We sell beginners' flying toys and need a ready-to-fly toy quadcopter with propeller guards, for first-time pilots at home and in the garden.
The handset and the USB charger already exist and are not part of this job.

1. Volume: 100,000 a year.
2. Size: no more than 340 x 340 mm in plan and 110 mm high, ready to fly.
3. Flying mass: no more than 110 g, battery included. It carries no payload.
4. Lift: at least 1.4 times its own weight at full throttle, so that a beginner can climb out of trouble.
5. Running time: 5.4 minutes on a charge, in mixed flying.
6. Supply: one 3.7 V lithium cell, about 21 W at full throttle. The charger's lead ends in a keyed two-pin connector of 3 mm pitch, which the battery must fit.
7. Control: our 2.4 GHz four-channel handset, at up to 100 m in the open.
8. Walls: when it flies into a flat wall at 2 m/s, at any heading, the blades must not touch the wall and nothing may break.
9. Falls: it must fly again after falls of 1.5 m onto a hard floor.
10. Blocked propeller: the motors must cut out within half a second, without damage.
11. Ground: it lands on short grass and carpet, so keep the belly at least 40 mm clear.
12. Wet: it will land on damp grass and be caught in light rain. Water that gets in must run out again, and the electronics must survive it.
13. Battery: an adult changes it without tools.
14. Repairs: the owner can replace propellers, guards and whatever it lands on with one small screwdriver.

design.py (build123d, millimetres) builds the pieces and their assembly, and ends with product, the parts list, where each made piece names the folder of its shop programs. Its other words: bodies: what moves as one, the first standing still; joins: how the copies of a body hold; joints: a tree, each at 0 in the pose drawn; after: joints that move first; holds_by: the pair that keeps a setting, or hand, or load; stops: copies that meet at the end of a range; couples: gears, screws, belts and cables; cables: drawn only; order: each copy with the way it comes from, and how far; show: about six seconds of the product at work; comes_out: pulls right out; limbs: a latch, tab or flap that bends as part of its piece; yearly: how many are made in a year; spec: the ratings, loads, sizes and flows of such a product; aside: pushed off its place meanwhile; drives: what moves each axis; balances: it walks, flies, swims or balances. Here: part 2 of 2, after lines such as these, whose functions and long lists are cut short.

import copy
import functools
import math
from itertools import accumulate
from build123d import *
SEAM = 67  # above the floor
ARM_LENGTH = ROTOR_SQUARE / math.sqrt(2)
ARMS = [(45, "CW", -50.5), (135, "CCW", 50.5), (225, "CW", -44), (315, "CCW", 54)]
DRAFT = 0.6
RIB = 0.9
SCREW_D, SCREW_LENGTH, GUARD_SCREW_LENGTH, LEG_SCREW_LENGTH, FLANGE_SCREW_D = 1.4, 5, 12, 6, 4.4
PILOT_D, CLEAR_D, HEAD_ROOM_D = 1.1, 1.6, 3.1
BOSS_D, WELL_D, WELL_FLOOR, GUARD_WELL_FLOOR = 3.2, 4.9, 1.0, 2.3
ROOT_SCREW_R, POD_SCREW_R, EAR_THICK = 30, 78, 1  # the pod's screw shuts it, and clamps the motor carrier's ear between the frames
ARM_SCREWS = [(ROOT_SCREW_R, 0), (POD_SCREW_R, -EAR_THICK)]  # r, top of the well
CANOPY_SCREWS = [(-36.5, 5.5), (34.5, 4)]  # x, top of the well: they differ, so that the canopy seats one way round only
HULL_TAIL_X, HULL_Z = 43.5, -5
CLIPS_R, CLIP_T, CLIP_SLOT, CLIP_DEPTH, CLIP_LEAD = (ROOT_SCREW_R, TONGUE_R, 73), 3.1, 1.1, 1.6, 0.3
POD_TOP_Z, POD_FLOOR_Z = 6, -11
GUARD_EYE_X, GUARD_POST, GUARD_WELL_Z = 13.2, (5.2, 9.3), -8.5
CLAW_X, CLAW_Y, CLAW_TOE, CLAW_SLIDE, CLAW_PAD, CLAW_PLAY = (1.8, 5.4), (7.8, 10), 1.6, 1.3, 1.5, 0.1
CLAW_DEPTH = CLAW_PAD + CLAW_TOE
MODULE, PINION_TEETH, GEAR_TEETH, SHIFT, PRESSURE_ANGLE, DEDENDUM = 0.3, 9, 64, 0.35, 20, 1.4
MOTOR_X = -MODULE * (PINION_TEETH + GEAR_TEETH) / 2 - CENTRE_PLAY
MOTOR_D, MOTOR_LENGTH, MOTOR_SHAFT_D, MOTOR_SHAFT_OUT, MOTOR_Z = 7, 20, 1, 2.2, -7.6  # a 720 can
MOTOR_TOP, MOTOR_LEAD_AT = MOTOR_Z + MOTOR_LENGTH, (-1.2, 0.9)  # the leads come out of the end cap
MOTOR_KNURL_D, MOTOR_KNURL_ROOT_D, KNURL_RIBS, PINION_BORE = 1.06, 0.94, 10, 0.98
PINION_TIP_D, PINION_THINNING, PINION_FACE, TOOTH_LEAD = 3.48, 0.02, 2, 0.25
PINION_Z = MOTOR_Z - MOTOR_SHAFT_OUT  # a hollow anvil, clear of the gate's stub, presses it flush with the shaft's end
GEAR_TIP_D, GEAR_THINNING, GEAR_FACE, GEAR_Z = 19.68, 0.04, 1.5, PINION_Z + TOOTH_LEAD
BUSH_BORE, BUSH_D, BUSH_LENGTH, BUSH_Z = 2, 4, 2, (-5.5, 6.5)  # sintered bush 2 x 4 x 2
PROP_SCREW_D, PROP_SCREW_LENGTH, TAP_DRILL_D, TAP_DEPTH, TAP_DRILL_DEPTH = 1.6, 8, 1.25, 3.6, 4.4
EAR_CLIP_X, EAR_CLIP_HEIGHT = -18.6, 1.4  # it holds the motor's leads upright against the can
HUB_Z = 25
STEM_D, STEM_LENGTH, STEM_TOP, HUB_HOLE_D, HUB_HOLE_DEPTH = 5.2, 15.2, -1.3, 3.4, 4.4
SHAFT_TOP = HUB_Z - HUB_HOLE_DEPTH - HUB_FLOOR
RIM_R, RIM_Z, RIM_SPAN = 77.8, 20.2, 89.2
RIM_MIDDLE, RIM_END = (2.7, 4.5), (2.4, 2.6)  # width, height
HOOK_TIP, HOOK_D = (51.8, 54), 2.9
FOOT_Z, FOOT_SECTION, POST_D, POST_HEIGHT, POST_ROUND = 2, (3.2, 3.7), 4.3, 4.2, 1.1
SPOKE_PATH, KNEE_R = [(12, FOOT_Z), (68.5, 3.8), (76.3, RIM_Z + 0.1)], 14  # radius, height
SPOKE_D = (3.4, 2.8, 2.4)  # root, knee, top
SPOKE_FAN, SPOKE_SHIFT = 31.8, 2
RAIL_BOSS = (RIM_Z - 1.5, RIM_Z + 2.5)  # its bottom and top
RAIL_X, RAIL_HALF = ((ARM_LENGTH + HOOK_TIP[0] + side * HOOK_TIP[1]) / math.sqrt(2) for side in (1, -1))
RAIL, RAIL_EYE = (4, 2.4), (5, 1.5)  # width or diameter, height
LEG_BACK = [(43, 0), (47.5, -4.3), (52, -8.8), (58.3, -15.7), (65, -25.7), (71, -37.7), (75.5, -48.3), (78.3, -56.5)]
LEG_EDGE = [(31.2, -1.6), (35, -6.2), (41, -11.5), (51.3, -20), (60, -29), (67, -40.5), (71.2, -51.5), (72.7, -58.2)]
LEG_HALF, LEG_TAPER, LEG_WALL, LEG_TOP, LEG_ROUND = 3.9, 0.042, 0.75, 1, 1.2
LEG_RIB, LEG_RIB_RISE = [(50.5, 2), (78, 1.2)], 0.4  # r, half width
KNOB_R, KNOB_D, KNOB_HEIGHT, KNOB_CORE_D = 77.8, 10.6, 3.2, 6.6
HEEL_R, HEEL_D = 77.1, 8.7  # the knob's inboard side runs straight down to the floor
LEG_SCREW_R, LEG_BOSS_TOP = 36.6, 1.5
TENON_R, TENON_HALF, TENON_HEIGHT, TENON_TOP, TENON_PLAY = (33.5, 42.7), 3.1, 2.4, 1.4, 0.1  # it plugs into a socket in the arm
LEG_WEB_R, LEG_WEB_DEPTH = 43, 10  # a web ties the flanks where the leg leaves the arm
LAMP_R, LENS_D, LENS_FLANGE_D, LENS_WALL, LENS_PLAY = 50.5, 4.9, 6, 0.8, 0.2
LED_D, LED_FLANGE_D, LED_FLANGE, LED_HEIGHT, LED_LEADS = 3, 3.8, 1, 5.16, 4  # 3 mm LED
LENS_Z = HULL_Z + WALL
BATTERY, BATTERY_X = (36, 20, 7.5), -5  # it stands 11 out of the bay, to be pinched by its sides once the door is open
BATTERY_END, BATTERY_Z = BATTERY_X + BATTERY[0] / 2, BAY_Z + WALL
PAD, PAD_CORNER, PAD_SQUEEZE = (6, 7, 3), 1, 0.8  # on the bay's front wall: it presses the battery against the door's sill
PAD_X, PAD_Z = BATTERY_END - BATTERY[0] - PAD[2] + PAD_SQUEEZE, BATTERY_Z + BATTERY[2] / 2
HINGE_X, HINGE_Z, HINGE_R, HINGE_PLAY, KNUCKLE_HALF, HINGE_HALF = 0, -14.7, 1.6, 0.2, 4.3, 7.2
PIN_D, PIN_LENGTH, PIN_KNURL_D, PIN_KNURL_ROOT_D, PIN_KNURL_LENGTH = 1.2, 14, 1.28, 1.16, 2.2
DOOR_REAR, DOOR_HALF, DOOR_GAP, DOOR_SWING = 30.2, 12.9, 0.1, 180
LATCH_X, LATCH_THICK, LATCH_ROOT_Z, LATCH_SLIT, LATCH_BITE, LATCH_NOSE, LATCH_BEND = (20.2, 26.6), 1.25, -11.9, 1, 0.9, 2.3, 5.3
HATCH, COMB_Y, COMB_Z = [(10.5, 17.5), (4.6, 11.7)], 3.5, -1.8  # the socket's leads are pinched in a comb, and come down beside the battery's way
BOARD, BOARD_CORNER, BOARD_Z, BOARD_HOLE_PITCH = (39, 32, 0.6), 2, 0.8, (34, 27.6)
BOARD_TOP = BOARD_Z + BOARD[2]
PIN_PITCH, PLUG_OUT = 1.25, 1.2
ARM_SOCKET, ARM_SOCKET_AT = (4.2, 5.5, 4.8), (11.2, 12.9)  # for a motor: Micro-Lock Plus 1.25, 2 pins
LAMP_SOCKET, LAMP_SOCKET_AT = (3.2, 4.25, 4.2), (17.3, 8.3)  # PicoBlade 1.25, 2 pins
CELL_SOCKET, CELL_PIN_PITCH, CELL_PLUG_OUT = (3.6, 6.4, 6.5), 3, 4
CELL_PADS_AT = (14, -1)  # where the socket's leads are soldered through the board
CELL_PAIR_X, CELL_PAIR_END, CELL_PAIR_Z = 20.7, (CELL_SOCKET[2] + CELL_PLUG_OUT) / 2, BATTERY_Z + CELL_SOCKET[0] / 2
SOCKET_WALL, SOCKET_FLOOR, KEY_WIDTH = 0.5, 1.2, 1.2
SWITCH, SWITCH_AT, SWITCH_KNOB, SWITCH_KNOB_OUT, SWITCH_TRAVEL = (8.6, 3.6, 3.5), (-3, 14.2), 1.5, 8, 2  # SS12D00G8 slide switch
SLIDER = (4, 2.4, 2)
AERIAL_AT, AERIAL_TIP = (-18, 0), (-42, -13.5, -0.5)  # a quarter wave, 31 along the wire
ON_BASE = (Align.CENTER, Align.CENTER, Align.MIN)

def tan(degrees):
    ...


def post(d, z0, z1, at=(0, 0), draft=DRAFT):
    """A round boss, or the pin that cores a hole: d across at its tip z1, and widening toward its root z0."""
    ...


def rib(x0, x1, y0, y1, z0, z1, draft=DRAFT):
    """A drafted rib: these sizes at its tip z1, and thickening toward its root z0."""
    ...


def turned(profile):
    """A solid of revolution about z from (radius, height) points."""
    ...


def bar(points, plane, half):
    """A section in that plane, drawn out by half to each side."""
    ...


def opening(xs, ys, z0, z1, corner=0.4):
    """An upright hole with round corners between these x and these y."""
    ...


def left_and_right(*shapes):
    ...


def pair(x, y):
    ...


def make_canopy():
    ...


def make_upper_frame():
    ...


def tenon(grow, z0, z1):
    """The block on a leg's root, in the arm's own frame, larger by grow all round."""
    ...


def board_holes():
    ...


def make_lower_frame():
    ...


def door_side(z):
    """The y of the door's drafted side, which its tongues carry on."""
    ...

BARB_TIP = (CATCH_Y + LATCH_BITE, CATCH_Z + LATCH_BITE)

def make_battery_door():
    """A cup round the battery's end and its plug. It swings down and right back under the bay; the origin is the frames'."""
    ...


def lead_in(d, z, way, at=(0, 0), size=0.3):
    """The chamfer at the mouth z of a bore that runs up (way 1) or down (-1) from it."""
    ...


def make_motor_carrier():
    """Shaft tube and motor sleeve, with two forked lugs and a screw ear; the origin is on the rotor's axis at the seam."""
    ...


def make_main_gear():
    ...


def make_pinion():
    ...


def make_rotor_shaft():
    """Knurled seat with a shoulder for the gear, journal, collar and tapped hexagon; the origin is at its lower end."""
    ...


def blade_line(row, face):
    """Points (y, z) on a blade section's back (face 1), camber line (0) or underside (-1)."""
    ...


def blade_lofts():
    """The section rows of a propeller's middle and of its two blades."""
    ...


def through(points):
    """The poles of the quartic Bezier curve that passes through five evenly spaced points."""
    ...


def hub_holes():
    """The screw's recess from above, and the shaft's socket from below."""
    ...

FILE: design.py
@functools.cache
def make_propeller_cw():
    with BuildPart() as part:
        for rows, ruled in blade_lofts():
            for row in rows:
                back, under = blade_line(row, 1), blade_line(row, -1)
                with BuildSketch(Plane.YZ.offset(row[0])):
                    with BuildLine():
                        Bezier(*through(back))
                        Line(back[-1], under[-1])
                        Bezier(*through(under[::-1]))
                        Line(under[0], back[0])
                    make_face()
            loft(ruled=ruled)
        add(post(STEM_D, STEM_TOP, -STEM_LENGTH))
        add(list(hub_holes()), mode=Mode.SUBTRACT)
    return part.part


def make_propeller_ccw():
    with BuildPart() as part:
        add(make_propeller_cw())
        mirror(about=Plane.XZ, mode=Mode.REPLACE)
    return part.part


# ======== Guard, leg and lens
def spoke_line():
    """A spoke's centre line: straight, knee and riser."""
    with BuildLine(Plane.XZ) as line:
        FilletPolyline(*SPOKE_PATH, radius=KNEE_R)
    return line.edges().sort_by(Axis.X)


def make_guard():
    """The origin is on the rotor's axis, at the pod's top."""
    straight, knee, riser = spoke_line()
    with BuildPart() as stud:
        Cylinder(POST_D / 2, POST_HEIGHT, align=ON_BASE)
        fillet(stud.edges().group_by(Axis.Z)[-1], POST_ROUND)
    with BuildPart() as spoke:
        for edge, sizes in ((straight, SPOKE_D[:2]), (riser, SPOKE_D[1:])):
            start, end = (Vector(v) for v in edge.vertices().sort_by(Axis.X))
            add(Solid.make_cone(sizes[0] / 2, sizes[1] / 2, edge.length, Plane(start, x_dir=(0, 1, 0), z_dir=end - start)))
        with BuildSketch(Plane(knee @ 0, x_dir=(0, 1, 0), z_dir=knee % 0)):
            Circle(SPOKE_D[1] / 2)
        sweep(path=knee)
        with Locations(end):
            Sphere(SPOKE_D[2] / 2 + 0.25, rotation=(0, 0, 180))
    with BuildPart() as part:
        for k in range(-9, 10, 2):
            width, height = (a + (b - a) * (k / 9) ** 2 for a, b in zip(RIM_MIDDLE, RIM_END))
            with BuildSketch(Plane.XZ.rotated((0, 0, k * RIM_SPAN / 18))):
                with Locations((RIM_R, RIM_Z)):
                    RectangleRounded(width, height, 0.46 * width)
        loft()
        for side in (1, -1):
            elbow = Vector(RIM_R, 0, RIM_Z).rotate(Axis.Z, side * RIM_SPAN / 2)
            tip = Vector(HOOK_TIP[0], side * HOOK_TIP[1], RIM_Z)
            add(Solid.make_cylinder(HOOK_D / 2 - 0.15, (tip - elbow).length, Plane(elbow, z_dir=tip - elbow)))
            with Locations(elbow, tip):
                Sphere(HOOK_D / 2)
        with BuildLine(Plane.XY.offset(FOOT_Z)) as arc:
            ThreePointArc(pair(*GUARD_POST)[0], (GUARD_EYE_X, 0), pair(*GUARD_POST)[1])
        with BuildSketch(Plane(arc.line @ 0, x_dir=(0, 0, 1), z_dir=arc.line % 0)):
            Ellipse(FOOT_SECTION[1] / 2, FOOT_SECTION[0] / 2)
        sweep(path=arc.line)
        add([Pos(at) * stud.part for at in ((GUARD_EYE_X, 0), *pair(*GUARD_POST))])
        add([Rot(0, 0, side * SPOKE_FAN) * Pos(0, side * SPOKE_SHIFT) * spoke.part for side in (-1, 0, 1)])
        add(left_and_right(claw()))
        add([post(BOSS_D, *RAIL_BOSS, at) for at in pair(*HOOK_TIP)])
        add(guard_pilot(), mode=Mode.SUBTRACT)
        add([post(PILOT_D, *RAIL_BOSS, at, 0) for at in pair(*HOOK_TIP)], mode=Mode.SUBTRACT)
    return part.part


def claw():
    """A shank that carries the post's side on down, and a toe that points inboard."""
    (tip, heel), lead = CLAW_X, CLIP_LEAD
    with BuildPart() as part:
        add(opening(CLAW_X, CLAW_Y, -CLAW_PAD, 0))
        add(post(POST_D, 0, -CLAW_PAD, GUARD_POST, 0), mode=Mode.INTERSECT)
        add(bar([(tip + 2 * lead, -CLAW_PAD), (heel, -CLAW_PAD), (heel, lead - CLAW_DEPTH), (heel - lead, -CLAW_DEPTH), (tip + lead, -CLAW_DEPTH),
                 (tip, lead - CLAW_DEPTH), (tip, -CLAW_PAD - lead)], Plane.XZ.offset(-GUARD_POST[1]), POST_D) & opening(CLAW_X, CLAW_Y, -CLAW_DEPTH, 0))
    return part.part


def guard_pilot():
    return post(PILOT_D, 0, POST_HEIGHT, (GUARD_EYE_X, 0), 0) + lead_in(PILOT_D, POST_HEIGHT, -1, (GUARD_EYE_X, 0), 0.45)


def make_guard_rail():
    """A flat bar with an eye at each end; the origin is midway between them, on its underside."""
    x, y = RAIL[0] / 2, RAIL_HALF - HEAD_ROOM_D / 2 - 0.2
    with BuildPart() as part:
        add([rib(-x, x, -y, y, 0, RAIL[1]), *(post(RAIL_EYE[0], 0, RAIL_EYE[1], at) for at in pair(0, RAIL_HALF))])
        add([post(CLEAR_D, 0, RAIL_EYE[1], at, 0) for at in pair(0, RAIL_HALF)], mode=Mode.SUBTRACT)
    return part.part


def leg_curve(points, inset=0.0):
    """A curve of the leg's side view about its screw, moved toward the hollow side."""
    moved = []
    for k, (r, z) in enumerate(points):
        along = (Vector(points[min(k + 1, len(points) - 1)]) - Vector(points[max(k - 1, 0)])).normalized()
        moved.append((r - LEG_SCREW_R + along.Y * inset, z - along.X * inset))
    return moved


def leg_flanks(wall=0.0):
    """The wedge between the leg's two drafted sides."""
    with BuildPart() as part:
        for z in (1, -70):
            half = [(r - LEG_SCREW_R, LEG_HALF - wall - LEG_TAPER * (r - LEG_EDGE[0][0]) - z * tan(DRAFT)) for r in (28, 84)]
            with BuildSketch(Plane.XY.offset(z)):
                Polygon(*half, *[(x, -t) for x, t in half[::-1]], align=None)
        loft(ruled=True)
    return part.part


KNOB = (KNOB_R - LEG_SCREW_R, 0, KNOB_HEIGHT - SEAM - HULL_Z)


@functools.cache
def leg_outside():
    back, edge, crest = leg_curve(LEG_BACK), leg_curve(LEG_EDGE), leg_curve(LEG_BACK, -LEG_RIB_RISE)
    with BuildPart() as ridge:
        with BuildSketch(Plane.XZ):
            with BuildLine():
                Spline(*crest)
                under = Spline(*leg_curve(LEG_BACK, LEG_WALL / 2))
                Line(crest[0], under @ 0)
                Line(crest[-1], under @ 1)
            make_face()
        extrude(amount=LEG_HALF, both=True)
        (x0, t0), (x1, t1) = ((r - LEG_SCREW_R, t) for r, t in LEG_RIB)
        with BuildSketch() as plan:
            Polygon((x0, t0), (x1, t1), (x1, -t1), (x0, -t0), align=None)
            fillet(plan.vertices().group_by(Axis.X)[0], t0 - 0.3)
        extrude(amount=70, dir=(0, 0, -1), mode=Mode.INTERSECT)
    with BuildPart() as part:
        with BuildSketch(Plane.XZ):
            with BuildLine():
                Spline(*back)
                Line(back[-1], edge[-1])
                Spline(*edge)
                Polyline(edge[0], (edge[0][0] + 0.1, 0), back[0])
            make_face()
        extrude(amount=2 * LEG_HALF, both=True)
        add(leg_flanks(), mode=Mode.INTERSECT)
        fillet(part.edges().filter_by(lambda e: e.length > 50).sort_by(Axis.X)[-2:], LEG_ROUND)
        add(ridge.part)
        with Locations(KNOB):
            Sphere(KNOB_D / 2, rotation=(0, 0, 90))
        add(post(HEEL_D, KNOB[2], -SEAM - HULL_Z - 0.5, (HEEL_R - LEG_SCREW_R, 0), 2))
        split(bisect_by=Plane.XY.offset(-SEAM - HULL_Z))
        add(Pos(-LEG_SCREW_R, 0) * tenon(0, 0, TENON_HEIGHT))
        chamfer(part.edges().group_by(Axis.Z)[-1], CLIP_LEAD)
        add(post(CLEAR_D, TENON_HEIGHT, TENON_HEIGHT - TENON_TOP - 0.3, draft=0), mode=Mode.SUBTRACT)
    return part.part


@functools.cache
def leg_room():
    """The channel in the leg and the hollow in its knob, open from below."""
    back, low = leg_curve(LEG_BACK, LEG_WALL), -SEAM - HULL_Z - 1
    start = (back[0][0] + LEG_TOP + back[0][1], -LEG_TOP)
    with BuildPart() as part:
        with BuildSketch(Plane.XZ):
            with BuildLine():
                Spline(start, *back[1:])
                Polyline(back[-1], (back[-1][0] + 0.3, low), (-7, low), (-6.5, -LEG_TOP), start)
            make_face()
        extrude(amount=LEG_HALF, both=True)
        add(leg_flanks(LEG_WALL), mode=Mode.INTERSECT)
        chamfer(part.edges().filter_by(GeomType.LINE, reverse=True).filter_by(lambda e: e.length > 65), LEG_ROUND / 3)
        web = LEG_WEB_R - LEG_SCREW_R
        add(rib(web - LEG_WALL, web, -LEG_HALF, LEG_HALF, 0, -LEG_WEB_DEPTH), mode=Mode.SUBTRACT)
        add([post(KNOB_CORE_D, low, KNOB[2] + 2.2, KNOB[:2], 2), post(KNOB_CORE_D - 3.2, KNOB[2] + 2.2, KNOB[2] + 3.8, KNOB[:2], 45)])
        add(Pos(-LEG_SCREW_R, 0) * tenon(-LEG_WALL, -LEG_TOP - 0.3, TENON_HEIGHT - TENON_TOP))
    return part.part


def make_leg():
    """A curved channel with a tenon, a ribbed back and a knob; the origin is at its screw, on the arm's underside."""
    with BuildPart() as part:
        add(leg_outside())
        add(leg_room(), mode=Mode.SUBTRACT)
    return part.part


def domed(d, z0, z1):
    """A cylinder from z0 that ends in a half ball at z1."""
    r, way = d / 2, math.copysign(1, z1 - z0)
    with BuildPart() as part:
        with BuildSketch(Plane.XZ):
            with BuildLine():
                Polyline((0, z1), (0, z0), (r, z0), (r, z1 - way * r))
                TangentArc((r, z1 - way * r), (0, z1), tangent=(0, way))
            make_face()
        revolve(axis=Axis.Z)
    return part.part


def lens_room():
    return domed(LED_D + LENS_PLAY, LENS_WALL, LENS_WALL + LED_FLANGE - LED_HEIGHT - 0.1)


def make_lens():
    """A clear cup for one LED; the origin is under its flange."""
    with BuildPart() as part:
        add(domed(LENS_D, 0, LED_FLANGE - LED_HEIGHT - 0.12))
        add(post(LENS_FLANGE_D, 0, LENS_WALL))
        add(lens_room(), mode=Mode.SUBTRACT)
    return part.part


# ======== Electrics
def make_flight_board():
    with BuildPart() as part:
        with BuildSketch():
            RectangleRounded(*BOARD[:2], BOARD_CORNER)
            with Locations(*board_holes()):
                Circle(CLEAR_D / 2, mode=Mode.SUBTRACT)
        extrude(amount=BOARD[2])
    return part.part


def make_foam_pad():
    with BuildPart() as part:
        with BuildSketch():
            RectangleRounded(*PAD[:2], PAD_CORNER)
        extrude(amount=PAD[2])
    return part.part


# ======== Bought parts
def make_motor_case():
    with BuildPart() as part:
        Cylinder(MOTOR_D / 2, MOTOR_LENGTH, align=ON_BASE)
        chamfer(part.edges().filter_by(GeomType.CIRCLE), 0.3)
        add([post(MOTOR_D - 0.7, 1.5, MOTOR_LENGTH - 3, draft=0), post(MOTOR_SHAFT_D + 0.06, 0, MOTOR_LENGTH - 1, draft=0)], mode=Mode.SUBTRACT)
    return part.part


def knurl(d, root_d, z0, z1):
    """A length of straight knurl, chamfered at its end z0."""
    with BuildPart() as part:
        with BuildSketch(Plane.XY.offset(z0)):
            Polygon(*[Vector((d, root_d)[n % 2] / 2, 0).rotate(Axis.Z, 180 * n / KNURL_RIBS) for n in range(2 * KNURL_RIBS)], align=None)
        extrude(amount=z1 - z0)
        add(post(root_d - 0.2, z1, z0, draft=30), mode=Mode.INTERSECT)
    return part.part


def make_motor_armature():
    with BuildPart() as part:
        add([post(MOTOR_SHAFT_D, PINION_FACE - MOTOR_SHAFT_OUT, MOTOR_LENGTH - 1.1, draft=0), post(MOTOR_D - 1.1, 1.6, MOTOR_LENGTH - 3.2, draft=0)])
        add(knurl(MOTOR_KNURL_D, MOTOR_KNURL_ROOT_D, -MOTOR_SHAFT_OUT, PINION_FACE - MOTOR_SHAFT_OUT))
    return part.part


def make_door_pin():
    """The origin is at the plain end, which goes in first."""
    with BuildPart() as part:
        Cylinder(PIN_D / 2 - 0.01, PIN_LENGTH - PIN_KNURL_LENGTH, align=ON_BASE)
        chamfer(part.edges().group_by(Axis.Z)[0], 0.25)
        add(knurl(PIN_KNURL_D, PIN_KNURL_ROOT_D, PIN_LENGTH, PIN_LENGTH - PIN_KNURL_LENGTH))
    return part.part


def make_bush():
    with BuildPart() as part:
        Cylinder(BUSH_D / 2, BUSH_LENGTH, align=ON_BASE)
        Hole(BUSH_BORE / 2)
        chamfer(part.edges().filter_by(GeomType.CIRCLE), 0.1)
    return part.part


def make_screw(d, length, head_d, head_height, point=0.0, flange_d=0.0):
    """A pan-head screw with a cross recess."""
    r, head = d / 2, head_d / 2
    tip = [(0, -length), (0.15, -length), (r, point - length)] if point else [(0, -length), (r - 0.2, -length), (r, 0.2 - length)]
    flange = [(flange_d / 2, 0), (flange_d / 2, 0.35), (head, 0.35)] if flange_d else [(head, 0)]
    with BuildPart() as part:
        add(turned([*tip, (r, 0), *flange, (head, 0.55 * head_height), (0.7 * head, head_height), (0, head_height)]))
        with BuildSketch(Plane.XY.offset(head_height)):
            Rectangle(0.55 * head_d, 0.35)
            Rectangle(0.35, 0.55 * head_d)
        extrude(amount=-0.6 * head_height, mode=Mode.SUBTRACT)
    return part.part


def make_led():
    with BuildPart() as part:
        add(domed(LED_D, 0, LED_HEIGHT))
        Cylinder(LED_FLANGE_D / 2, LED_FLANGE, align=ON_BASE)
        with Locations(*pair(0, PIN_PITCH)):
            Box(0.5, 0.5, LED_LEADS, align=(Align.CENTER, Align.CENTER, Align.MAX))
    return part.part


def make_battery():
    with BuildPart() as part:
        Box(*BATTERY, align=ON_BASE)
        fillet(part.edges().filter_by(Axis.X), 2.2)
        fillet(part.faces().filter_by(Axis.X).edges(), 1.5)
    return part.part


def make_socket(size):
    """A shrouded header with a keyway in one wall."""
    with BuildPart() as part:
        Box(*size, align=ON_BASE)
        with BuildSketch(Plane.XY.offset(SOCKET_FLOOR)):
            Rectangle(size[0] - 2 * SOCKET_WALL, size[1] - 2 * SOCKET_WALL)
            Rectangle(size[0], KEY_WIDTH + 0.1, align=(Align.MIN, Align.CENTER))
        extrude(amount=size[2], mode=Mode.SUBTRACT)
    return part.part


def make_plug(size, out):
    """The keyed plug for that header, drawn where it sits in it."""
    with BuildPart() as part:
        with BuildSketch(Plane.XY.offset(SOCKET_FLOOR)):
            Rectangle(size[0] - 2 * SOCKET_WALL + 0.02, size[1] - 2 * SOCKET_WALL + 0.02)
            Rectangle(size[0] / 2, KEY_WIDTH, align=(Align.MIN, Align.CENTER))
        extrude(amount=size[2] - SOCKET_FLOOR)
        with Locations((0, 0, size[2])):
            Box(size[0] - 0.4, size[1], out, align=ON_BASE)
    return part.part


def make_switch_case():
    with BuildPart() as part:
        Box(*SWITCH, align=ON_BASE)
        with Locations((0, 0, 1)):
            Box(SLIDER[0] + SWITCH_TRAVEL, SLIDER[1] + 0.1, SLIDER[2] + 0.1, align=ON_BASE, mode=Mode.SUBTRACT)
            Box(SWITCH_KNOB + SWITCH_TRAVEL + 0.2, SWITCH_KNOB + 0.1, SWITCH[2], align=ON_BASE, mode=Mode.SUBTRACT)
    return part.part


def make_switch_slider():
    with BuildPart() as part:
        with Locations((0, 0, 1.05)):
            Box(*SLIDER, align=ON_BASE)
            Box(SWITCH_KNOB, SWITCH_KNOB, SWITCH[2] + SWITCH_KNOB_OUT - 1.05, align=ON_BASE)
    return part.part


# ======== Places
FLIPPED = Rot(180, 0, 0)


def at_body(x=0.0, y=0.0, z=0.0):
    return Location((x, y, SEAM + z))


def at_arm(k, r=0.0, t=0.0, z=0.0):
    return Location((0, 0, SEAM), (0, 0, ARMS[k][0])) * Location((r, t, z))


def at_pod(k, x=0.0, z=0.0):
    return at_arm(k, ARM_LENGTH + x, 0, z)


def at_rotor(k, z):
    return at_pod(k, 0, z) * Rot(0, 0, ARMS[k][2] - ARMS[k][0])


def at_rail(k, y=0.0, z=0.0):
    """On the rail from guard k to the next one."""
    return Rot(0, 0, ARMS[k][0] + 45) * at_body(RAIL_X, y, POD_TOP_Z + RAIL_BOSS[1] + z)


def corner(k, x, y):
    """That point, mirrored into the quarter of arm k."""
    toward = Vector(1, 0).rotate(Axis.Z, ARMS[k][0])
    return math.copysign(x, toward.X), math.copysign(y, toward.Y)


def at_arm_socket(k):
    x, y = corner(k, *ARM_SOCKET_AT)
    return at_body(x, y, BOARD_TOP) * Rot(0, 0, math.copysign(90, y))


def at_lamp_socket(k):
    x, y = corner(k, *LAMP_SOCKET_AT)
    return at_body(x, y, BOARD_TOP) * Rot(0, 0, 0 if x > 0 else 180)


BEHIND_BATTERY = at_body(CELL_PAIR_X, -CELL_PAIR_END, CELL_PAIR_Z) * Plane((0, 0, 0), x_dir=(0, 0, 1), z_dir=(0, 1, 0)).location
ALL = range(len(ARMS))
CW, CCW = ([k for k in ALL if ARMS[k][1] == sense] for sense in ("CW", "CCW"))

if __name__ == "__main__":
    carrier, gear, pinion, shaft, bush = make_motor_carrier(), make_main_gear(), make_pinion(), make_rotor_shaft(), make_bush()
    motor_case, armature = make_motor_case(), make_motor_armature()
    propeller_cw, propeller_ccw, guard, leg = make_propeller_cw(), make_propeller_ccw(), make_guard(), make_leg()
    guard_rail = make_guard_rail()
    lens, led, arm_socket, arm_plug = make_lens(), make_led(), make_socket(ARM_SOCKET), make_plug(ARM_SOCKET, PLUG_OUT)
    lamp_socket, lamp_plug = make_socket(LAMP_SOCKET), make_plug(LAMP_SOCKET, PLUG_OUT)
    screw = make_screw(SCREW_D, SCREW_LENGTH, 2.7, 1.16, 1.12)
    guard_screw = make_screw(SCREW_D, GUARD_SCREW_LENGTH, 2.7, 1.16, 1.12)
    leg_screw = make_screw(SCREW_D, LEG_SCREW_LENGTH, 2.7, 1.16, 1.12, FLANGE_SCREW_D)
    propeller_screw = make_screw(PROP_SCREW_D, PROP_SCREW_LENGTH, 3.2, 1.3)
    assembly = Compound(children=[
        at_body() * make_lower_frame(),  # Lower frame-1
        at_body() * make_upper_frame(),  # Upper frame-1
        at_body() * make_canopy(),  # Canopy-1
        at_body() * make_battery_door(),  # Battery door-1
        at_body(HINGE_X, -PIN_LENGTH / 2, HINGE_Z) * Rot(-90, 0, 0) * make_door_pin(),  # Door pin-1
        *[at_pod(k) * carrier for k in ALL],  # Motor carrier
        *[at_pod(k, 0, z) * bush for k in ALL for z in BUSH_Z],  # Bush
        *[at_rotor(k, GEAR_Z) * shaft for k in ALL],  # Rotor shaft
        *[at_pod(k, 0, GEAR_Z) * gear for k in ALL],  # Main gear
        *[at_pod(k, MOTOR_X, PINION_Z) * Rot(0, 0, 180) * pinion for k in ALL],  # Pinion
        *[at_pod(k, MOTOR_X, MOTOR_Z) * motor_case for k in CW],  # Motor A case
        *[at_pod(k, MOTOR_X, MOTOR_Z) * armature for k in CW],  # Motor A armature
        *[at_pod(k, MOTOR_X, MOTOR_Z) * motor_case for k in CCW],  # Motor B case
        *[at_pod(k, MOTOR_X, MOTOR_Z) * armature for k in CCW],  # Motor B armature
        *[at_rotor(k, HUB_Z) * propeller_cw for k in CW],  # Propeller CW
        *[at_rotor(k, HUB_Z) * propeller_ccw for k in CCW],  # Propeller CCW
        *[at_rotor(k, HUB_Z - HUB_HOLE_DEPTH) * propeller_screw for k in ALL],  # Propeller screw
        *[at_pod(k, 0, POD_TOP_Z) * guard for k in ALL],  # Guard
        *[at_pod(k, GUARD_EYE_X, -GUARD_WELL_FLOOR) * FLIPPED * guard_screw for k in ALL],  # Guard screw
        *[at_rail(k) * guard_rail for k in ALL],  # Guard rail
        *[at_rail(k, y, RAIL_EYE[1]) * screw for k in ALL for y in (RAIL_HALF, -RAIL_HALF)],  # Rail screw
        *[at_arm(k, LEG_SCREW_R, 0, HULL_Z) * leg for k in ALL],  # Leg
        *[at_arm(k, LEG_SCREW_R, 0, HULL_Z + TENON_HEIGHT - TENON_TOP) * FLIPPED * leg_screw for k in ALL],  # Leg screw
        *[at_arm(k, LAMP_R, 0, LENS_Z) * lens for k in ALL],  # Lens
        *[at_arm(k, LAMP_R, 0, LENS_Z + LENS_WALL + LED_FLANGE) * FLIPPED * led for k in (1, 2)],  # Front LED
        *[at_arm(k, LAMP_R, 0, LENS_Z + LENS_WALL + LED_FLANGE) * FLIPPED * led for k in (0, 3)],  # Rear LED
        at_body(0, 0, BOARD_Z) * make_flight_board(),  # Flight board-1
        *[at_arm_socket(k) * arm_socket for k in ALL],  # Arm socket
        *[at_arm_socket(k) * arm_plug for k in ALL],  # Arm plug
        *[at_lamp_socket(k) * lamp_socket for k in ALL],  # Lamp socket
        *[at_lamp_socket(k) * lamp_plug for k in ALL],  # Lamp plug
        BEHIND_BATTERY * make_socket(CELL_SOCKET),  # Battery socket-1
        BEHIND_BATTERY * make_plug(CELL_SOCKET, CELL_PLUG_OUT),  # Battery plug-1
        at_body(*SWITCH_AT, BOARD_Z) * FLIPPED * make_switch_case(),  # Switch case-1
        at_body(*SWITCH_AT, BOARD_Z) * Pos(-SWITCH_TRAVEL / 2, 0) * FLIPPED * make_switch_slider(),  # Switch slider-1
        at_body(PAD_X, 0, PAD_Z) * Rot(0, 90, 0) * make_foam_pad(),  # Foam pad-1
        at_body(BATTERY_X, 0, BATTERY_Z) * make_battery(),  # Battery-1
        *[at_body(*at, BOARD_TOP) * screw for at in board_holes()],  # Board screw
        *[at_arm(k, r, 0, top - WELL_FLOOR) * FLIPPED * screw for k in ALL for r, top in ARM_SCREWS],  # Frame screw
        *[at_body(x, 0, top - WELL_FLOOR) * FLIPPED * screw for x, top in CANOPY_SCREWS],  # Canopy screw
    ])


# ======== The product
def copies(piece, count):
    return [f"{piece}-{n + 1}" for n in range(count)]


def handed(k, cw, ccw):
    """The copy on arm k of a piece that comes in two senses."""
    return f"{cw}-{CW.index(k) + 1}" if k in CW else f"{ccw}-{CCW.index(k) + 1}"


def xyz(place):
    return [round(v, 3) for v in place.position]


def way(k, r, t, z):
    return [round(v, 3) for v in Vector(r, t, z).normalized().rotate(Axis.Z, ARMS[k][0])]


NAMES = ["rear right", "front right", "front left", "rear left"]
UP, DOWN = [0, 0, 1], [0, 0, -1]
CASES = [handed(k, "Motor A case", "Motor B case") for k in ALL]
ARMATURES = [handed(k, "Motor A armature", "Motor B armature") for k in ALL]
PROPELLERS = [handed(k, "Propeller CW", "Propeller CCW") for k in ALL]
LEDS = ["Rear LED-1", "Front LED-1", "Front LED-2", "Rear LED-2"]
RED, WHITE = "#c8141e plastic", "#eceaf8 plastic"
TAPPING = f"TAPPING {SCREW_D}x{SCREW_LENGTH}"
MOTOR = "brushed DC motor 720, 7 x 20 mm, 3.7 V 1.4 A, 3.6 A at start, 41000 rpm loaded, knurled shaft, "
SLIDE_SWITCH = "slide switch SS12D00G8, 8 mm knob, 0.5 A 50 V"
LEAD_D, CELL_LEAD_D, LEAD_BEND, CELL_LEAD_BEND = 0.6, 1.2, 1.9, 3.6
OUT, AFT, RIGHT, LEFT = [1, 0, 0], [1, 0, 0], [0, 1, 0], [0, -1, 0]
LEAD_Z = LEAD_D / 2 - CLIP_DEPTH
UNLATCHED = {"right latch": LATCH_BEND, "left latch": LATCH_BEND}
BATTERY_OUT = 46  # its front end is then clear of the bay by 21


def arm_cable(k, finish, points):
    """One lead through ((r, t, z), direction) of the first arm; its neighbours' leads are mirror images."""
    hand = -1 if k % 2 else 1
    return {"d": LEAD_D, "finish": finish + " plastic",
            "through": [["frame", xyz(at_arm(k, r, hand * t, z)), way(k, dr, hand * dt, dz)] for (r, t, z), (dr, dt, dz) in points]}


def arch(start, r, t):
    """Up from start, over, and down again at r, t."""
    a, up = Vector(start), Vector(UP)
    b = Vector(r, t, a.Z)
    over = (b - a).normalized()
    crown = [a + (up + over) * LEAD_BEND, b + (up - over) * LEAD_BEND] if (b - a).length > 2.5 * LEAD_BEND else [(a + b) / 2 + up * LEAD_BEND]
    return [(a, UP), *((at, over) for at in crown), (b, DOWN)]


def from_plug(x, y, socket, r, t):
    """From a plug's pin at x, y over the board's edge, down at r, and into the first clip."""
    pin = Vector(x, y, BOARD_TOP + socket[2] + PLUG_OUT).rotate(Axis.Z, -ARMS[0][0])
    return [*arch(pin, r, t), ((r, t, LEAD_Z + LEAD_BEND), DOWN), ((r + LEAD_BEND, t, LEAD_Z), OUT), ((CLIPS_R[0], t, LEAD_Z), OUT)]


def motor_lead(k, side):
    beside, (x, y) = side * (CLIP_SLOT - LEAD_D) / 2, ARM_SOCKET_AT
    t, cap = CLIP_T + beside, ARM_LENGTH + MOTOR_X + MOTOR_LEAD_AT[0]
    riser, on_ear = cap - 2 * LEAD_BEND, LEAD_D / 2
    finish = {"CW": ("red", "blue"), "CCW": ("black", "white")}[ARMS[k][1]][side < 0]
    return arm_cable(k, finish, [
        *from_plug(x - side * PIN_PITCH / 2, y, ARM_SOCKET, 22.6, t), *(((r, t, LEAD_Z), OUT) for r in CLIPS_R[1:]),
        ((POD_SCREW_R, t - 0.4, 0), (1, -0.3, 0.3)), ((ARM_LENGTH + EAR_CLIP_X - RIB / 2, beside, on_ear), OUT), ((riser - LEAD_BEND, beside, on_ear), OUT),
        ((riser, beside, on_ear + LEAD_BEND), UP), *arch((riser, side * MOTOR_LEAD_AT[1], MOTOR_TOP), cap, side * MOTOR_LEAD_AT[1])])


def lamp_lead(k, side):
    t, (x, y) = side * (CLIP_SLOT - LEAD_D) / 2 - CLIP_T, LAMP_SOCKET_AT
    riser, tip = LAMP_R - 2 * LEAD_BEND, LENS_Z + LENS_WALL + LED_FLANGE + LED_LEADS
    return arm_cable(k, "yellow" if (side > 0) == (k in CW) else "green", [
        *from_plug(x, y + side * PIN_PITCH / 2, LAMP_SOCKET, 25.6, t), ((riser - LEAD_BEND, t, LEAD_Z), OUT), ((riser, t, LEAD_Z + LEAD_BEND), UP),
        *arch((riser, t, tip), LAMP_R, side * PIN_PITCH)])


def supply_lead(side, points, end, fixed=0):
    """A lead that makes a U-turn into one end of the battery's plug pair, as it lies folded in the door; so many points are fixed."""
    (x0, y, z0), x = points[-1][0], CELL_PAIR_X + side * CELL_PIN_PITCH / 2
    across = Vector(x - x0, 0, CELL_PAIR_Z - z0)
    turn = Vector(x0, y + end * across.length / 2, z0) + across / 2
    points = [*points, (turn, across.normalized()), ((x, end * CELL_PAIR_END, CELL_PAIR_Z), [0, -end, 0])]
    return {"d": CELL_LEAD_D, "finish": "red rubber" if side > 0 else "black rubber",
            "through": [["frame" if n < fixed else "battery", xyz(at_body(*at)), [round(v, 3) for v in along]] for n, (at, along) in enumerate(points)]}


def board_lead(side):
    """Through the comb and down the hatch beside the battery; 45 of it hang free, so the plugs are joined clear of the body."""
    (x, y), r = (CELL_PADS_AT[0] + side * CELL_PIN_PITCH / 2, CELL_PADS_AT[1]), CELL_LEAD_BEND
    wall, rear, comb = HATCH[1][1] - CELL_LEAD_D / 2 - 0.25, DOOR_REAR - 2, BOARD_Z - r
    low, back = (comb - 2 * r, CELL_PAIR_Z + 4) if side > 0 else (comb - 2 * r - CELL_LEAD_D, CELL_PAIR_Z)
    return supply_lead(side, [((x, y, BOARD_Z), DOWN), ((x, y + r, comb), RIGHT), ((x, wall - r, comb), RIGHT), ((x, wall, low + r), DOWN),
                              ((x + r, wall, low), AFT), ((rear - r, wall, low), AFT), ((rear, wall - r, low), LEFT),
                              ((rear, -CELL_PAIR_END - 0.5, back), LEFT)], -1, fixed=4)


def battery_lead(side):
    y, z, r = -side * CELL_PIN_PITCH, BATTERY_Z + BATTERY[2] - 2, CELL_LEAD_BEND
    high = HULL_Z - CELL_LEAD_D
    if side > 0:
        run = [((BATTERY_END + r, y + r, high), RIGHT), ((BATTERY_END + r, CELL_PAIR_END, high), RIGHT)]
    else:
        run = [((CELL_PAIR_X + 1, y, z), AFT), ((CELL_PAIR_X + 1 + r, y + r, z + 0.5), RIGHT)]
    return supply_lead(side, [((BATTERY_END, y, z), AFT), *run], 1)


def aerial():
    """Soldered through its pad; the far end lies free in the nose."""
    x, y = AERIAL_AT
    return {"d": LEAD_D, "finish": "grey plastic", "through": [
        ["frame", xyz(at_body(x, y, BOARD_TOP)), UP], ["frame", xyz(at_body(x - 3, y, BOARD_TOP + 3)), [-1, 0, 0]],
        ["frame", xyz(at_body(*AERIAL_TIP)), [-1, 0, 0]]]}

def drive_group(k):
    """The gear slides sideways into mesh with the free pinion, and only then is the shaft pressed into it."""
    n = k + 1
    return [{"group": f"motor {n}", "steps": [{"put": [CASES[k], ARMATURES[k]]}, {"put": [f"Pinion-{n}"], "from": DOWN, "travel": 6}]},
            {"group": f"drive {n}", "steps": [
                {"put": [f"Motor carrier-{n}"]},
                {"put": [f"Bush-{2 * n - 1}"], "from": DOWN, "travel": 6}, {"put": [f"Bush-{2 * n}"], "from": UP, "travel": 10},
                {"put": [f"@motor {n}"], "from": UP, "travel": 26},
                {"put": [f"Main gear-{n}"], "from": way(k, *OUT), "travel": 15}, {"put": [f"Rotor shaft-{n}"], "from": UP, "travel": 25}]},
            {"put": [f"@drive {n}"], "from": UP, "travel": 20}]


def latch_limb(name, side):
    y0, y1 = sorted(side * y for y in (DOOR_HALF - 2, DOOR_HALF + 2))
    return {"name": name, "of": "Battery door-1", "axis": [side, 0, 0], "range": [0, LATCH_BEND],
            "box": [[LATCH_X[0] - LATCH_SLIT / 2, y0, LATCH_ROOT_Z], [LATCH_X[1] + LATCH_SLIT / 2, y1, BARB_TIP[1] + LATCH_NOSE + 1]],
            "at": xyz(at_body(sum(LATCH_X) / 2, side * (door_side(LATCH_ROOT_Z) - LATCH_THICK / 2), LATCH_ROOT_Z))}


def rotors(angles):
    return {f"{name} rotor": angle for name, angle in zip(NAMES, angles)}


product = {
    "name": "F2 toy quadcopter with propeller guards",
    "yearly": 100000,
    "pieces": {
        "Lower frame": {"folder": "lower_frame", "material": "ABS", "finish": RED},
        "Upper frame": {"folder": "upper_frame", "material": "ABS", "finish": RED},
        "Canopy": {"folder": "canopy", "material": "ABS", "finish": RED},
        "Battery door": {"folder": "battery_door", "material": "ABS", "finish": RED},
        "Motor carrier": {"folder": "motor_carrier", "material": "PA6-GF30", "finish": "black plastic"},
        "Rotor shaft": {"folder": "rotor_shaft", "material": "stainless steel 420", "finish": "stainless steel", "threads": [  # hardened and tempered
            {"male": False, "d": PROP_SCREW_D, "pitch": 0.35, "from": [0, 0, SHAFT_TOP - GEAR_Z], "to": [0, 0, SHAFT_TOP - GEAR_Z - TAP_DEPTH]}]},
        "Main gear": {"folder": "main_gear", "material": "acetal (POM)", "finish": "white plastic"},
        "Pinion": {"folder": "pinion", "material": "PA6", "finish": "white plastic"},
        "Propeller CW": {"folder": "propeller_cw", "material": "PP", "finish": WHITE},
        "Propeller CCW": {"folder": "propeller_ccw", "material": "PP", "finish": WHITE},
        "Guard": {"folder": "guard", "material": "PP", "finish": WHITE},
        "Guard rail": {"folder": "guard_rail", "material": "PP", "finish": WHITE},
        "Leg": {"folder": "leg", "material": "PP", "finish": "#e6dff2 plastic"},
        "Lens": {"folder": "lens", "material": "PS", "finish": "clear"},
        "Flight board": {"folder": "flight_board", "material": "FR4", "finish": "green plastic"},
        "Foam pad": {"folder": "foam_pad", "material": "foam", "finish": "black rubber"},
        "Motor A case": {"bought": MOTOR + "red and blue leads", "material": "steel", "finish": "blackened steel", "grams": 2.7},
        "Motor A armature": {"bought": MOTOR + "red and blue leads", "material": "steel", "finish": "copper", "grams": 0.6},
        "Motor B case": {"bought": MOTOR + "white and black leads", "material": "steel", "finish": "blackened steel", "grams": 2.7},
        "Motor B armature": {"bought": MOTOR + "white and black leads", "material": "steel", "finish": "copper", "grams": 0.6},
        "Bush": {"bought": "oil-filled sintered bronze bush 2 x 4 x 2", "material": "sintered bronze", "finish": "bronze", "grams": 0.12},
        "Battery": {"bought": "lithium polymer battery 752036, 3.7 V 450 mAh 25C, 50C burst, with protection circuit", "material": "aluminium",
                    "finish": "aluminium", "grams": 11.5},
        "Battery socket": {"bought": "keyed 2-pin in-line battery socket BT2.0, 9 A, 15 A burst", "material": "PA6", "finish": "white plastic", "grams": 0.2},
        "Battery plug": {"bought": "keyed 2-pin battery plug BT2.0, 9 A, 15 A burst", "material": "PA6", "finish": "white plastic", "grams": 0.2},
        "Arm socket": {"bought": "Micro-Lock Plus 1.25 header 505568-0271, 2 pins, 3.6 A", "material": "PA6", "finish": "ivory plastic", "grams": 0.12},
        "Arm plug": {"bought": "Micro-Lock Plus 1.25 plug 505565-0201, 2 pins, 3.6 A", "material": "PA6", "finish": "ivory plastic", "grams": 0.06},
        "Lamp socket": {"bought": "PicoBlade header 53047-0210, 2 pins, 1 A", "material": "PA6", "finish": "ivory plastic", "grams": 0.055},
        "Lamp plug": {"bought": "PicoBlade plug 51021-0200, 2 pins, 1 A", "material": "PA6", "finish": "ivory plastic", "grams": 0.04},
        "Switch case": {"bought": SLIDE_SWITCH, "material": "steel", "finish": "nickel", "grams": 0.2},
        "Switch slider": {"bought": SLIDE_SWITCH, "material": "acetal (POM)", "finish": "black plastic", "grams": 0.04},
        "Front LED": {"bought": "LED 3", "finish": "blue plastic"},
        "Rear LED": {"bought": "LED 3", "finish": "red plastic"},
        **{name: {"bought": TAPPING} for name in ("Frame screw", "Canopy screw", "Board screw", "Rail screw")},
        "Guard screw": {"bought": f"TAPPING {SCREW_D}x{GUARD_SCREW_LENGTH}"},
        "Propeller screw": {"bought": f"ISO7045 M{PROP_SCREW_D}x{PROP_SCREW_LENGTH} with polyamide locking patch"},
        "Leg screw": {"bought": f"flange-head tapping screw {SCREW_D} x {LEG_SCREW_LENGTH}", "material": "steel", "finish": "nickel", "grams": 0.13,
                      "threads": [{"male": True, "d": SCREW_D, "pitch": -0.63, "from": [0, 0, 0], "to": [0, 0, -LEG_SCREW_LENGTH]}]},
        "Door pin": {"bought": f"hinge pin {PIN_D} x {PIN_LENGTH}, knurled at one end", "material": "steel", "finish": "nickel", "grams": 0.12},
    },
    "bodies": {
        "frame": ["Lower frame-1"],
        **{f"{NAMES[k]} rotor": [f"Rotor shaft-{k + 1}", f"Main gear-{k + 1}", PROPELLERS[k], f"Propeller screw-{k + 1}"] for k in ALL},
        **{f"{NAMES[k]} armature": [ARMATURES[k], f"Pinion-{k + 1}"] for k in ALL},
        "door": ["Battery door-1"],
        "battery": ["Battery-1", "Battery plug-1", "Battery socket-1"],  # the plug pair comes out with it, and is parted outside
        "slider": ["Switch slider-1"],
    },
    "joins": [
        *[join for k in ALL for join in (
            [f"Bush-{2 * k + 1}", f"Motor carrier-{k + 1}", "press"], [f"Bush-{2 * k + 2}", f"Motor carrier-{k + 1}", "press"],
            [CASES[k], f"Motor carrier-{k + 1}", "press"], [f"Pinion-{k + 1}", ARMATURES[k], "press"],
            [f"Main gear-{k + 1}", f"Rotor shaft-{k + 1}", "press"],
            [f"Lens-{k + 1}", "Lower frame-1", "glue"], [LEDS[k], f"Lens-{k + 1}", "glue"],
            [f"Arm socket-{k + 1}", "Flight board-1", "solder"], [f"Lamp socket-{k + 1}", "Flight board-1", "solder"])],
        ["Switch case-1", "Flight board-1", "solder"], ["Door pin-1", "Lower frame-1", "press"],
        ["Foam pad-1", "Lower frame-1", "glue"],  # it is self-adhesive, and the battery only ever presses it onto its seat
        ["Battery plug-1", "Battery socket-1", "press"],
        *[[f"{kind} plug-{k + 1}", f"{kind} socket-{k + 1}", "press"] for kind in ("Arm", "Lamp") for k in ALL],
    ],
    "joints": [
        # Each rotor's axis points so that its working sense counts as positive.
        *[{"name": f"{NAMES[k]} rotor", "type": "hinge", "on": "frame", "moves": f"{NAMES[k]} rotor", "at": xyz(at_pod(k)),
           "axis": DOWN if k in CW else UP} for k in ALL],
        *[{"name": f"{NAMES[k]} motor", "type": "hinge", "on": "frame", "moves": f"{NAMES[k]} armature", "at": xyz(at_pod(k, MOTOR_X)),
           "axis": DOWN if k in CW else UP} for k in ALL],
        {"name": "battery door", "type": "hinge", "on": "frame", "moves": "door", "at": xyz(at_body(HINGE_X, 0, HINGE_Z)), "axis": RIGHT,
         "range": [0, DOOR_SWING], "after": UNLATCHED, "holds_by": ["Battery door-1", "Lower frame-1"]},  # shut, by its barbs; open, it swings free
        {"name": "battery", "type": "slide", "on": "frame", "moves": "battery", "at": xyz(at_body(BATTERY_X, 0, PAD_Z)), "axis": AFT,
         "range": [0, BATTERY_OUT], "comes_out": True, "after": {**UNLATCHED, "battery door": DOOR_SWING},
         "holds_by": ["Battery-1", "Battery door-1"]},
        {"name": "power switch", "type": "slide", "on": "frame", "moves": "slider", "at": xyz(at_body(*SWITCH_AT, BOARD_Z - 2)),
         "axis": AFT, "range": [0, SWITCH_TRAVEL], "holds_by": ["Switch slider-1", "Switch case-1"]},
    ],
    "limbs": [latch_limb("right latch", 1), latch_limb("left latch", -1)],
    "stops": [
        *[{"joint": "battery door", "at": at, "between": ["Battery door-1", "Lower frame-1"]} for at in (0, DOOR_SWING)],
        {"joint": "battery", "at": 0, "between": ["Battery-1", "Foam pad-1"]},
        *[{"joint": "power switch", "at": at, "between": ["Switch slider-1", "Switch case-1"]} for at in (0, SWITCH_TRAVEL)],
    ],
    "couples": [{"follows": f"{NAMES[k]} motor", "drive": f"{NAMES[k]} rotor", "ratio": -GEAR_TEETH / PINION_TEETH,
                 "between": [f"Pinion-{k + 1}", f"Main gear-{k + 1}"]} for k in ALL],
    # Full throttle: 0.75 mN m at the motor x 7.11 x 0.88 = 4.7 mN m at 5,800 rpm, 37.6 g of thrust a rotor.
    "drives": [{"joint": f"{NAMES[k]} rotor", "by": [CASES[k], ARMATURES[k]], "rated": 0.0047, "peak": 0.012, "speed": 34800,
                "brake": False} for k in ALL],
    "balances": True,
    # Rails: VBAT 3.7 V, 5.7 A at full throttle and 14.3 A for 0.2 s at most, from the battery (11 A, 22 A burst), whose protection
    #        circuit is its fuse, by the plug pair (9 A, 15 A burst) and 22 AWG leads to J1.
    #        VSW 3.7 V, the same current, from VBAT through Q5, which the slide switch SW1 turns on at its rear end; off cuts the motors.
    #        +3V0 3.0 V, 30 mA, from VBAT through Q7, on the same switch, and U4, for the controller U1, the inertial sensor U2 and the radio U3.
    # Motors: 1.4 A each, 3.6 A starting or blocked, from VSW by J2 to J5 (3.6 A) and 28 AWG leads; switched low by Q1 to Q4 (5.7 A), with
    #        flyback diodes D1 to D4. U1 reads each one's current on a shunt, R16 to R19, and stops all four when one takes over 2 A for 0.2 s.
    # Lamps: 7 mA each from VSW by J6 to J9, switched low by Q6. The aerial is soldered to the board.
    # There are no brakes, encoders or fans.
    "cables": [*[lead(k, side) for k in ALL for lead in (motor_lead, lamp_lead) for side in (1, -1)],
               *[lead(side) for lead in (battery_lead, board_lead) for side in (1, -1)], aerial()],
    "order": [
        {"put": ["Lower frame-1"]},
        {"put": copies("Lens", 4), "from": UP, "travel": 12},
        {"put": LEDS, "from": UP, "travel": 12},
        {"put": ["Foam pad-1"], "from": AFT, "travel": 35},
        *[step for k in ALL for step in drive_group(k)],
        {"group": "board", "steps": [
            {"put": ["Flight board-1"]},
            {"put": copies("Arm socket", 4) + copies("Lamp socket", 4), "from": UP, "travel": 8},
            {"put": ["Switch case-1", "Switch slider-1"], "from": DOWN, "travel": 8}]},
        # The socket, already soldered to the board by its leads, goes down the hatch ahead of it.
        {"put": ["Battery socket-1"], "path": [[sum(HATCH[0]) / 2 - CELL_PAIR_X, sum(HATCH[1]) / 2 + CELL_PAIR_END - CELL_SOCKET[2] / 2, 0], [0, 0, 20]]},
        {"put": ["@board"], "from": UP, "travel": 20},
        {"put": copies("Board screw", 4), "from": UP, "travel": 15},
        {"put": copies("Arm plug", 4) + copies("Lamp plug", 4), "from": UP, "travel": 10},
        {"put": ["Upper frame-1"], "from": UP, "travel": 25},
        {"put": copies("Frame screw", 8), "from": DOWN, "travel": 20},
        {"put": ["Canopy-1"], "from": UP, "travel": 25},
        {"put": copies("Canopy screw", 2), "from": DOWN, "travel": 25},
        {"put": ["Battery-1"], "from": AFT, "travel": 70, "aside": {"Battery socket-1": [0, 22, -3]}},  # as in use, but before the door is on
        {"put": ["Battery plug-1"], "from": RIGHT, "travel": 12},
        {"put": ["Battery door-1"], "from": DOWN, "travel": 20},
        {"put": ["Door pin-1"], "from": RIGHT, "travel": 25},
        {"put": PROPELLERS, "from": UP, "travel": 20},
        {"put": copies("Propeller screw", 4), "from": UP, "travel": 15},
        *[{"put": [f"Guard-{k + 1}"], "path": [[CLAW_SLIDE * v for v in way(k, *OUT)], [0, 0, CLAW_DEPTH + 0.3], [70 * v for v in way(k, *OUT)]]} for k in ALL],
        {"put": copies("Guard screw", 4), "from": DOWN, "travel": 25},
        {"put": copies("Guard rail", 4), "from": UP, "travel": 20},
        {"put": copies("Rail screw", 8), "from": UP, "travel": 15},
        {"put": copies("Leg", 4), "from": DOWN, "travel": 15},
        {"put": copies("Leg screw", 4), "from": DOWN, "travel": 20},
    ],
    "show": [
        {"move": {"power switch": SWITCH_TRAVEL}, "seconds": 0.5},
        {"light": True, "seconds": 0.5},
        {"move": rotors([360] * 4), "seconds": 1.2},
        {"move": rotors([1440] * 4), "seconds": 1.8, "steady": True},
        {"move": rotors([2520, 2160, 2520, 2160]), "seconds": 1.4, "steady": True},  # one diagonal faster: it yaws
        {"move": rotors([2880] * 4), "seconds": 1.1},
    ],
    "spec": {"size": [300, 300, 98], "grams": 88, "volts": 3.7, "watts": 21, "run_hours": 0.09},
}
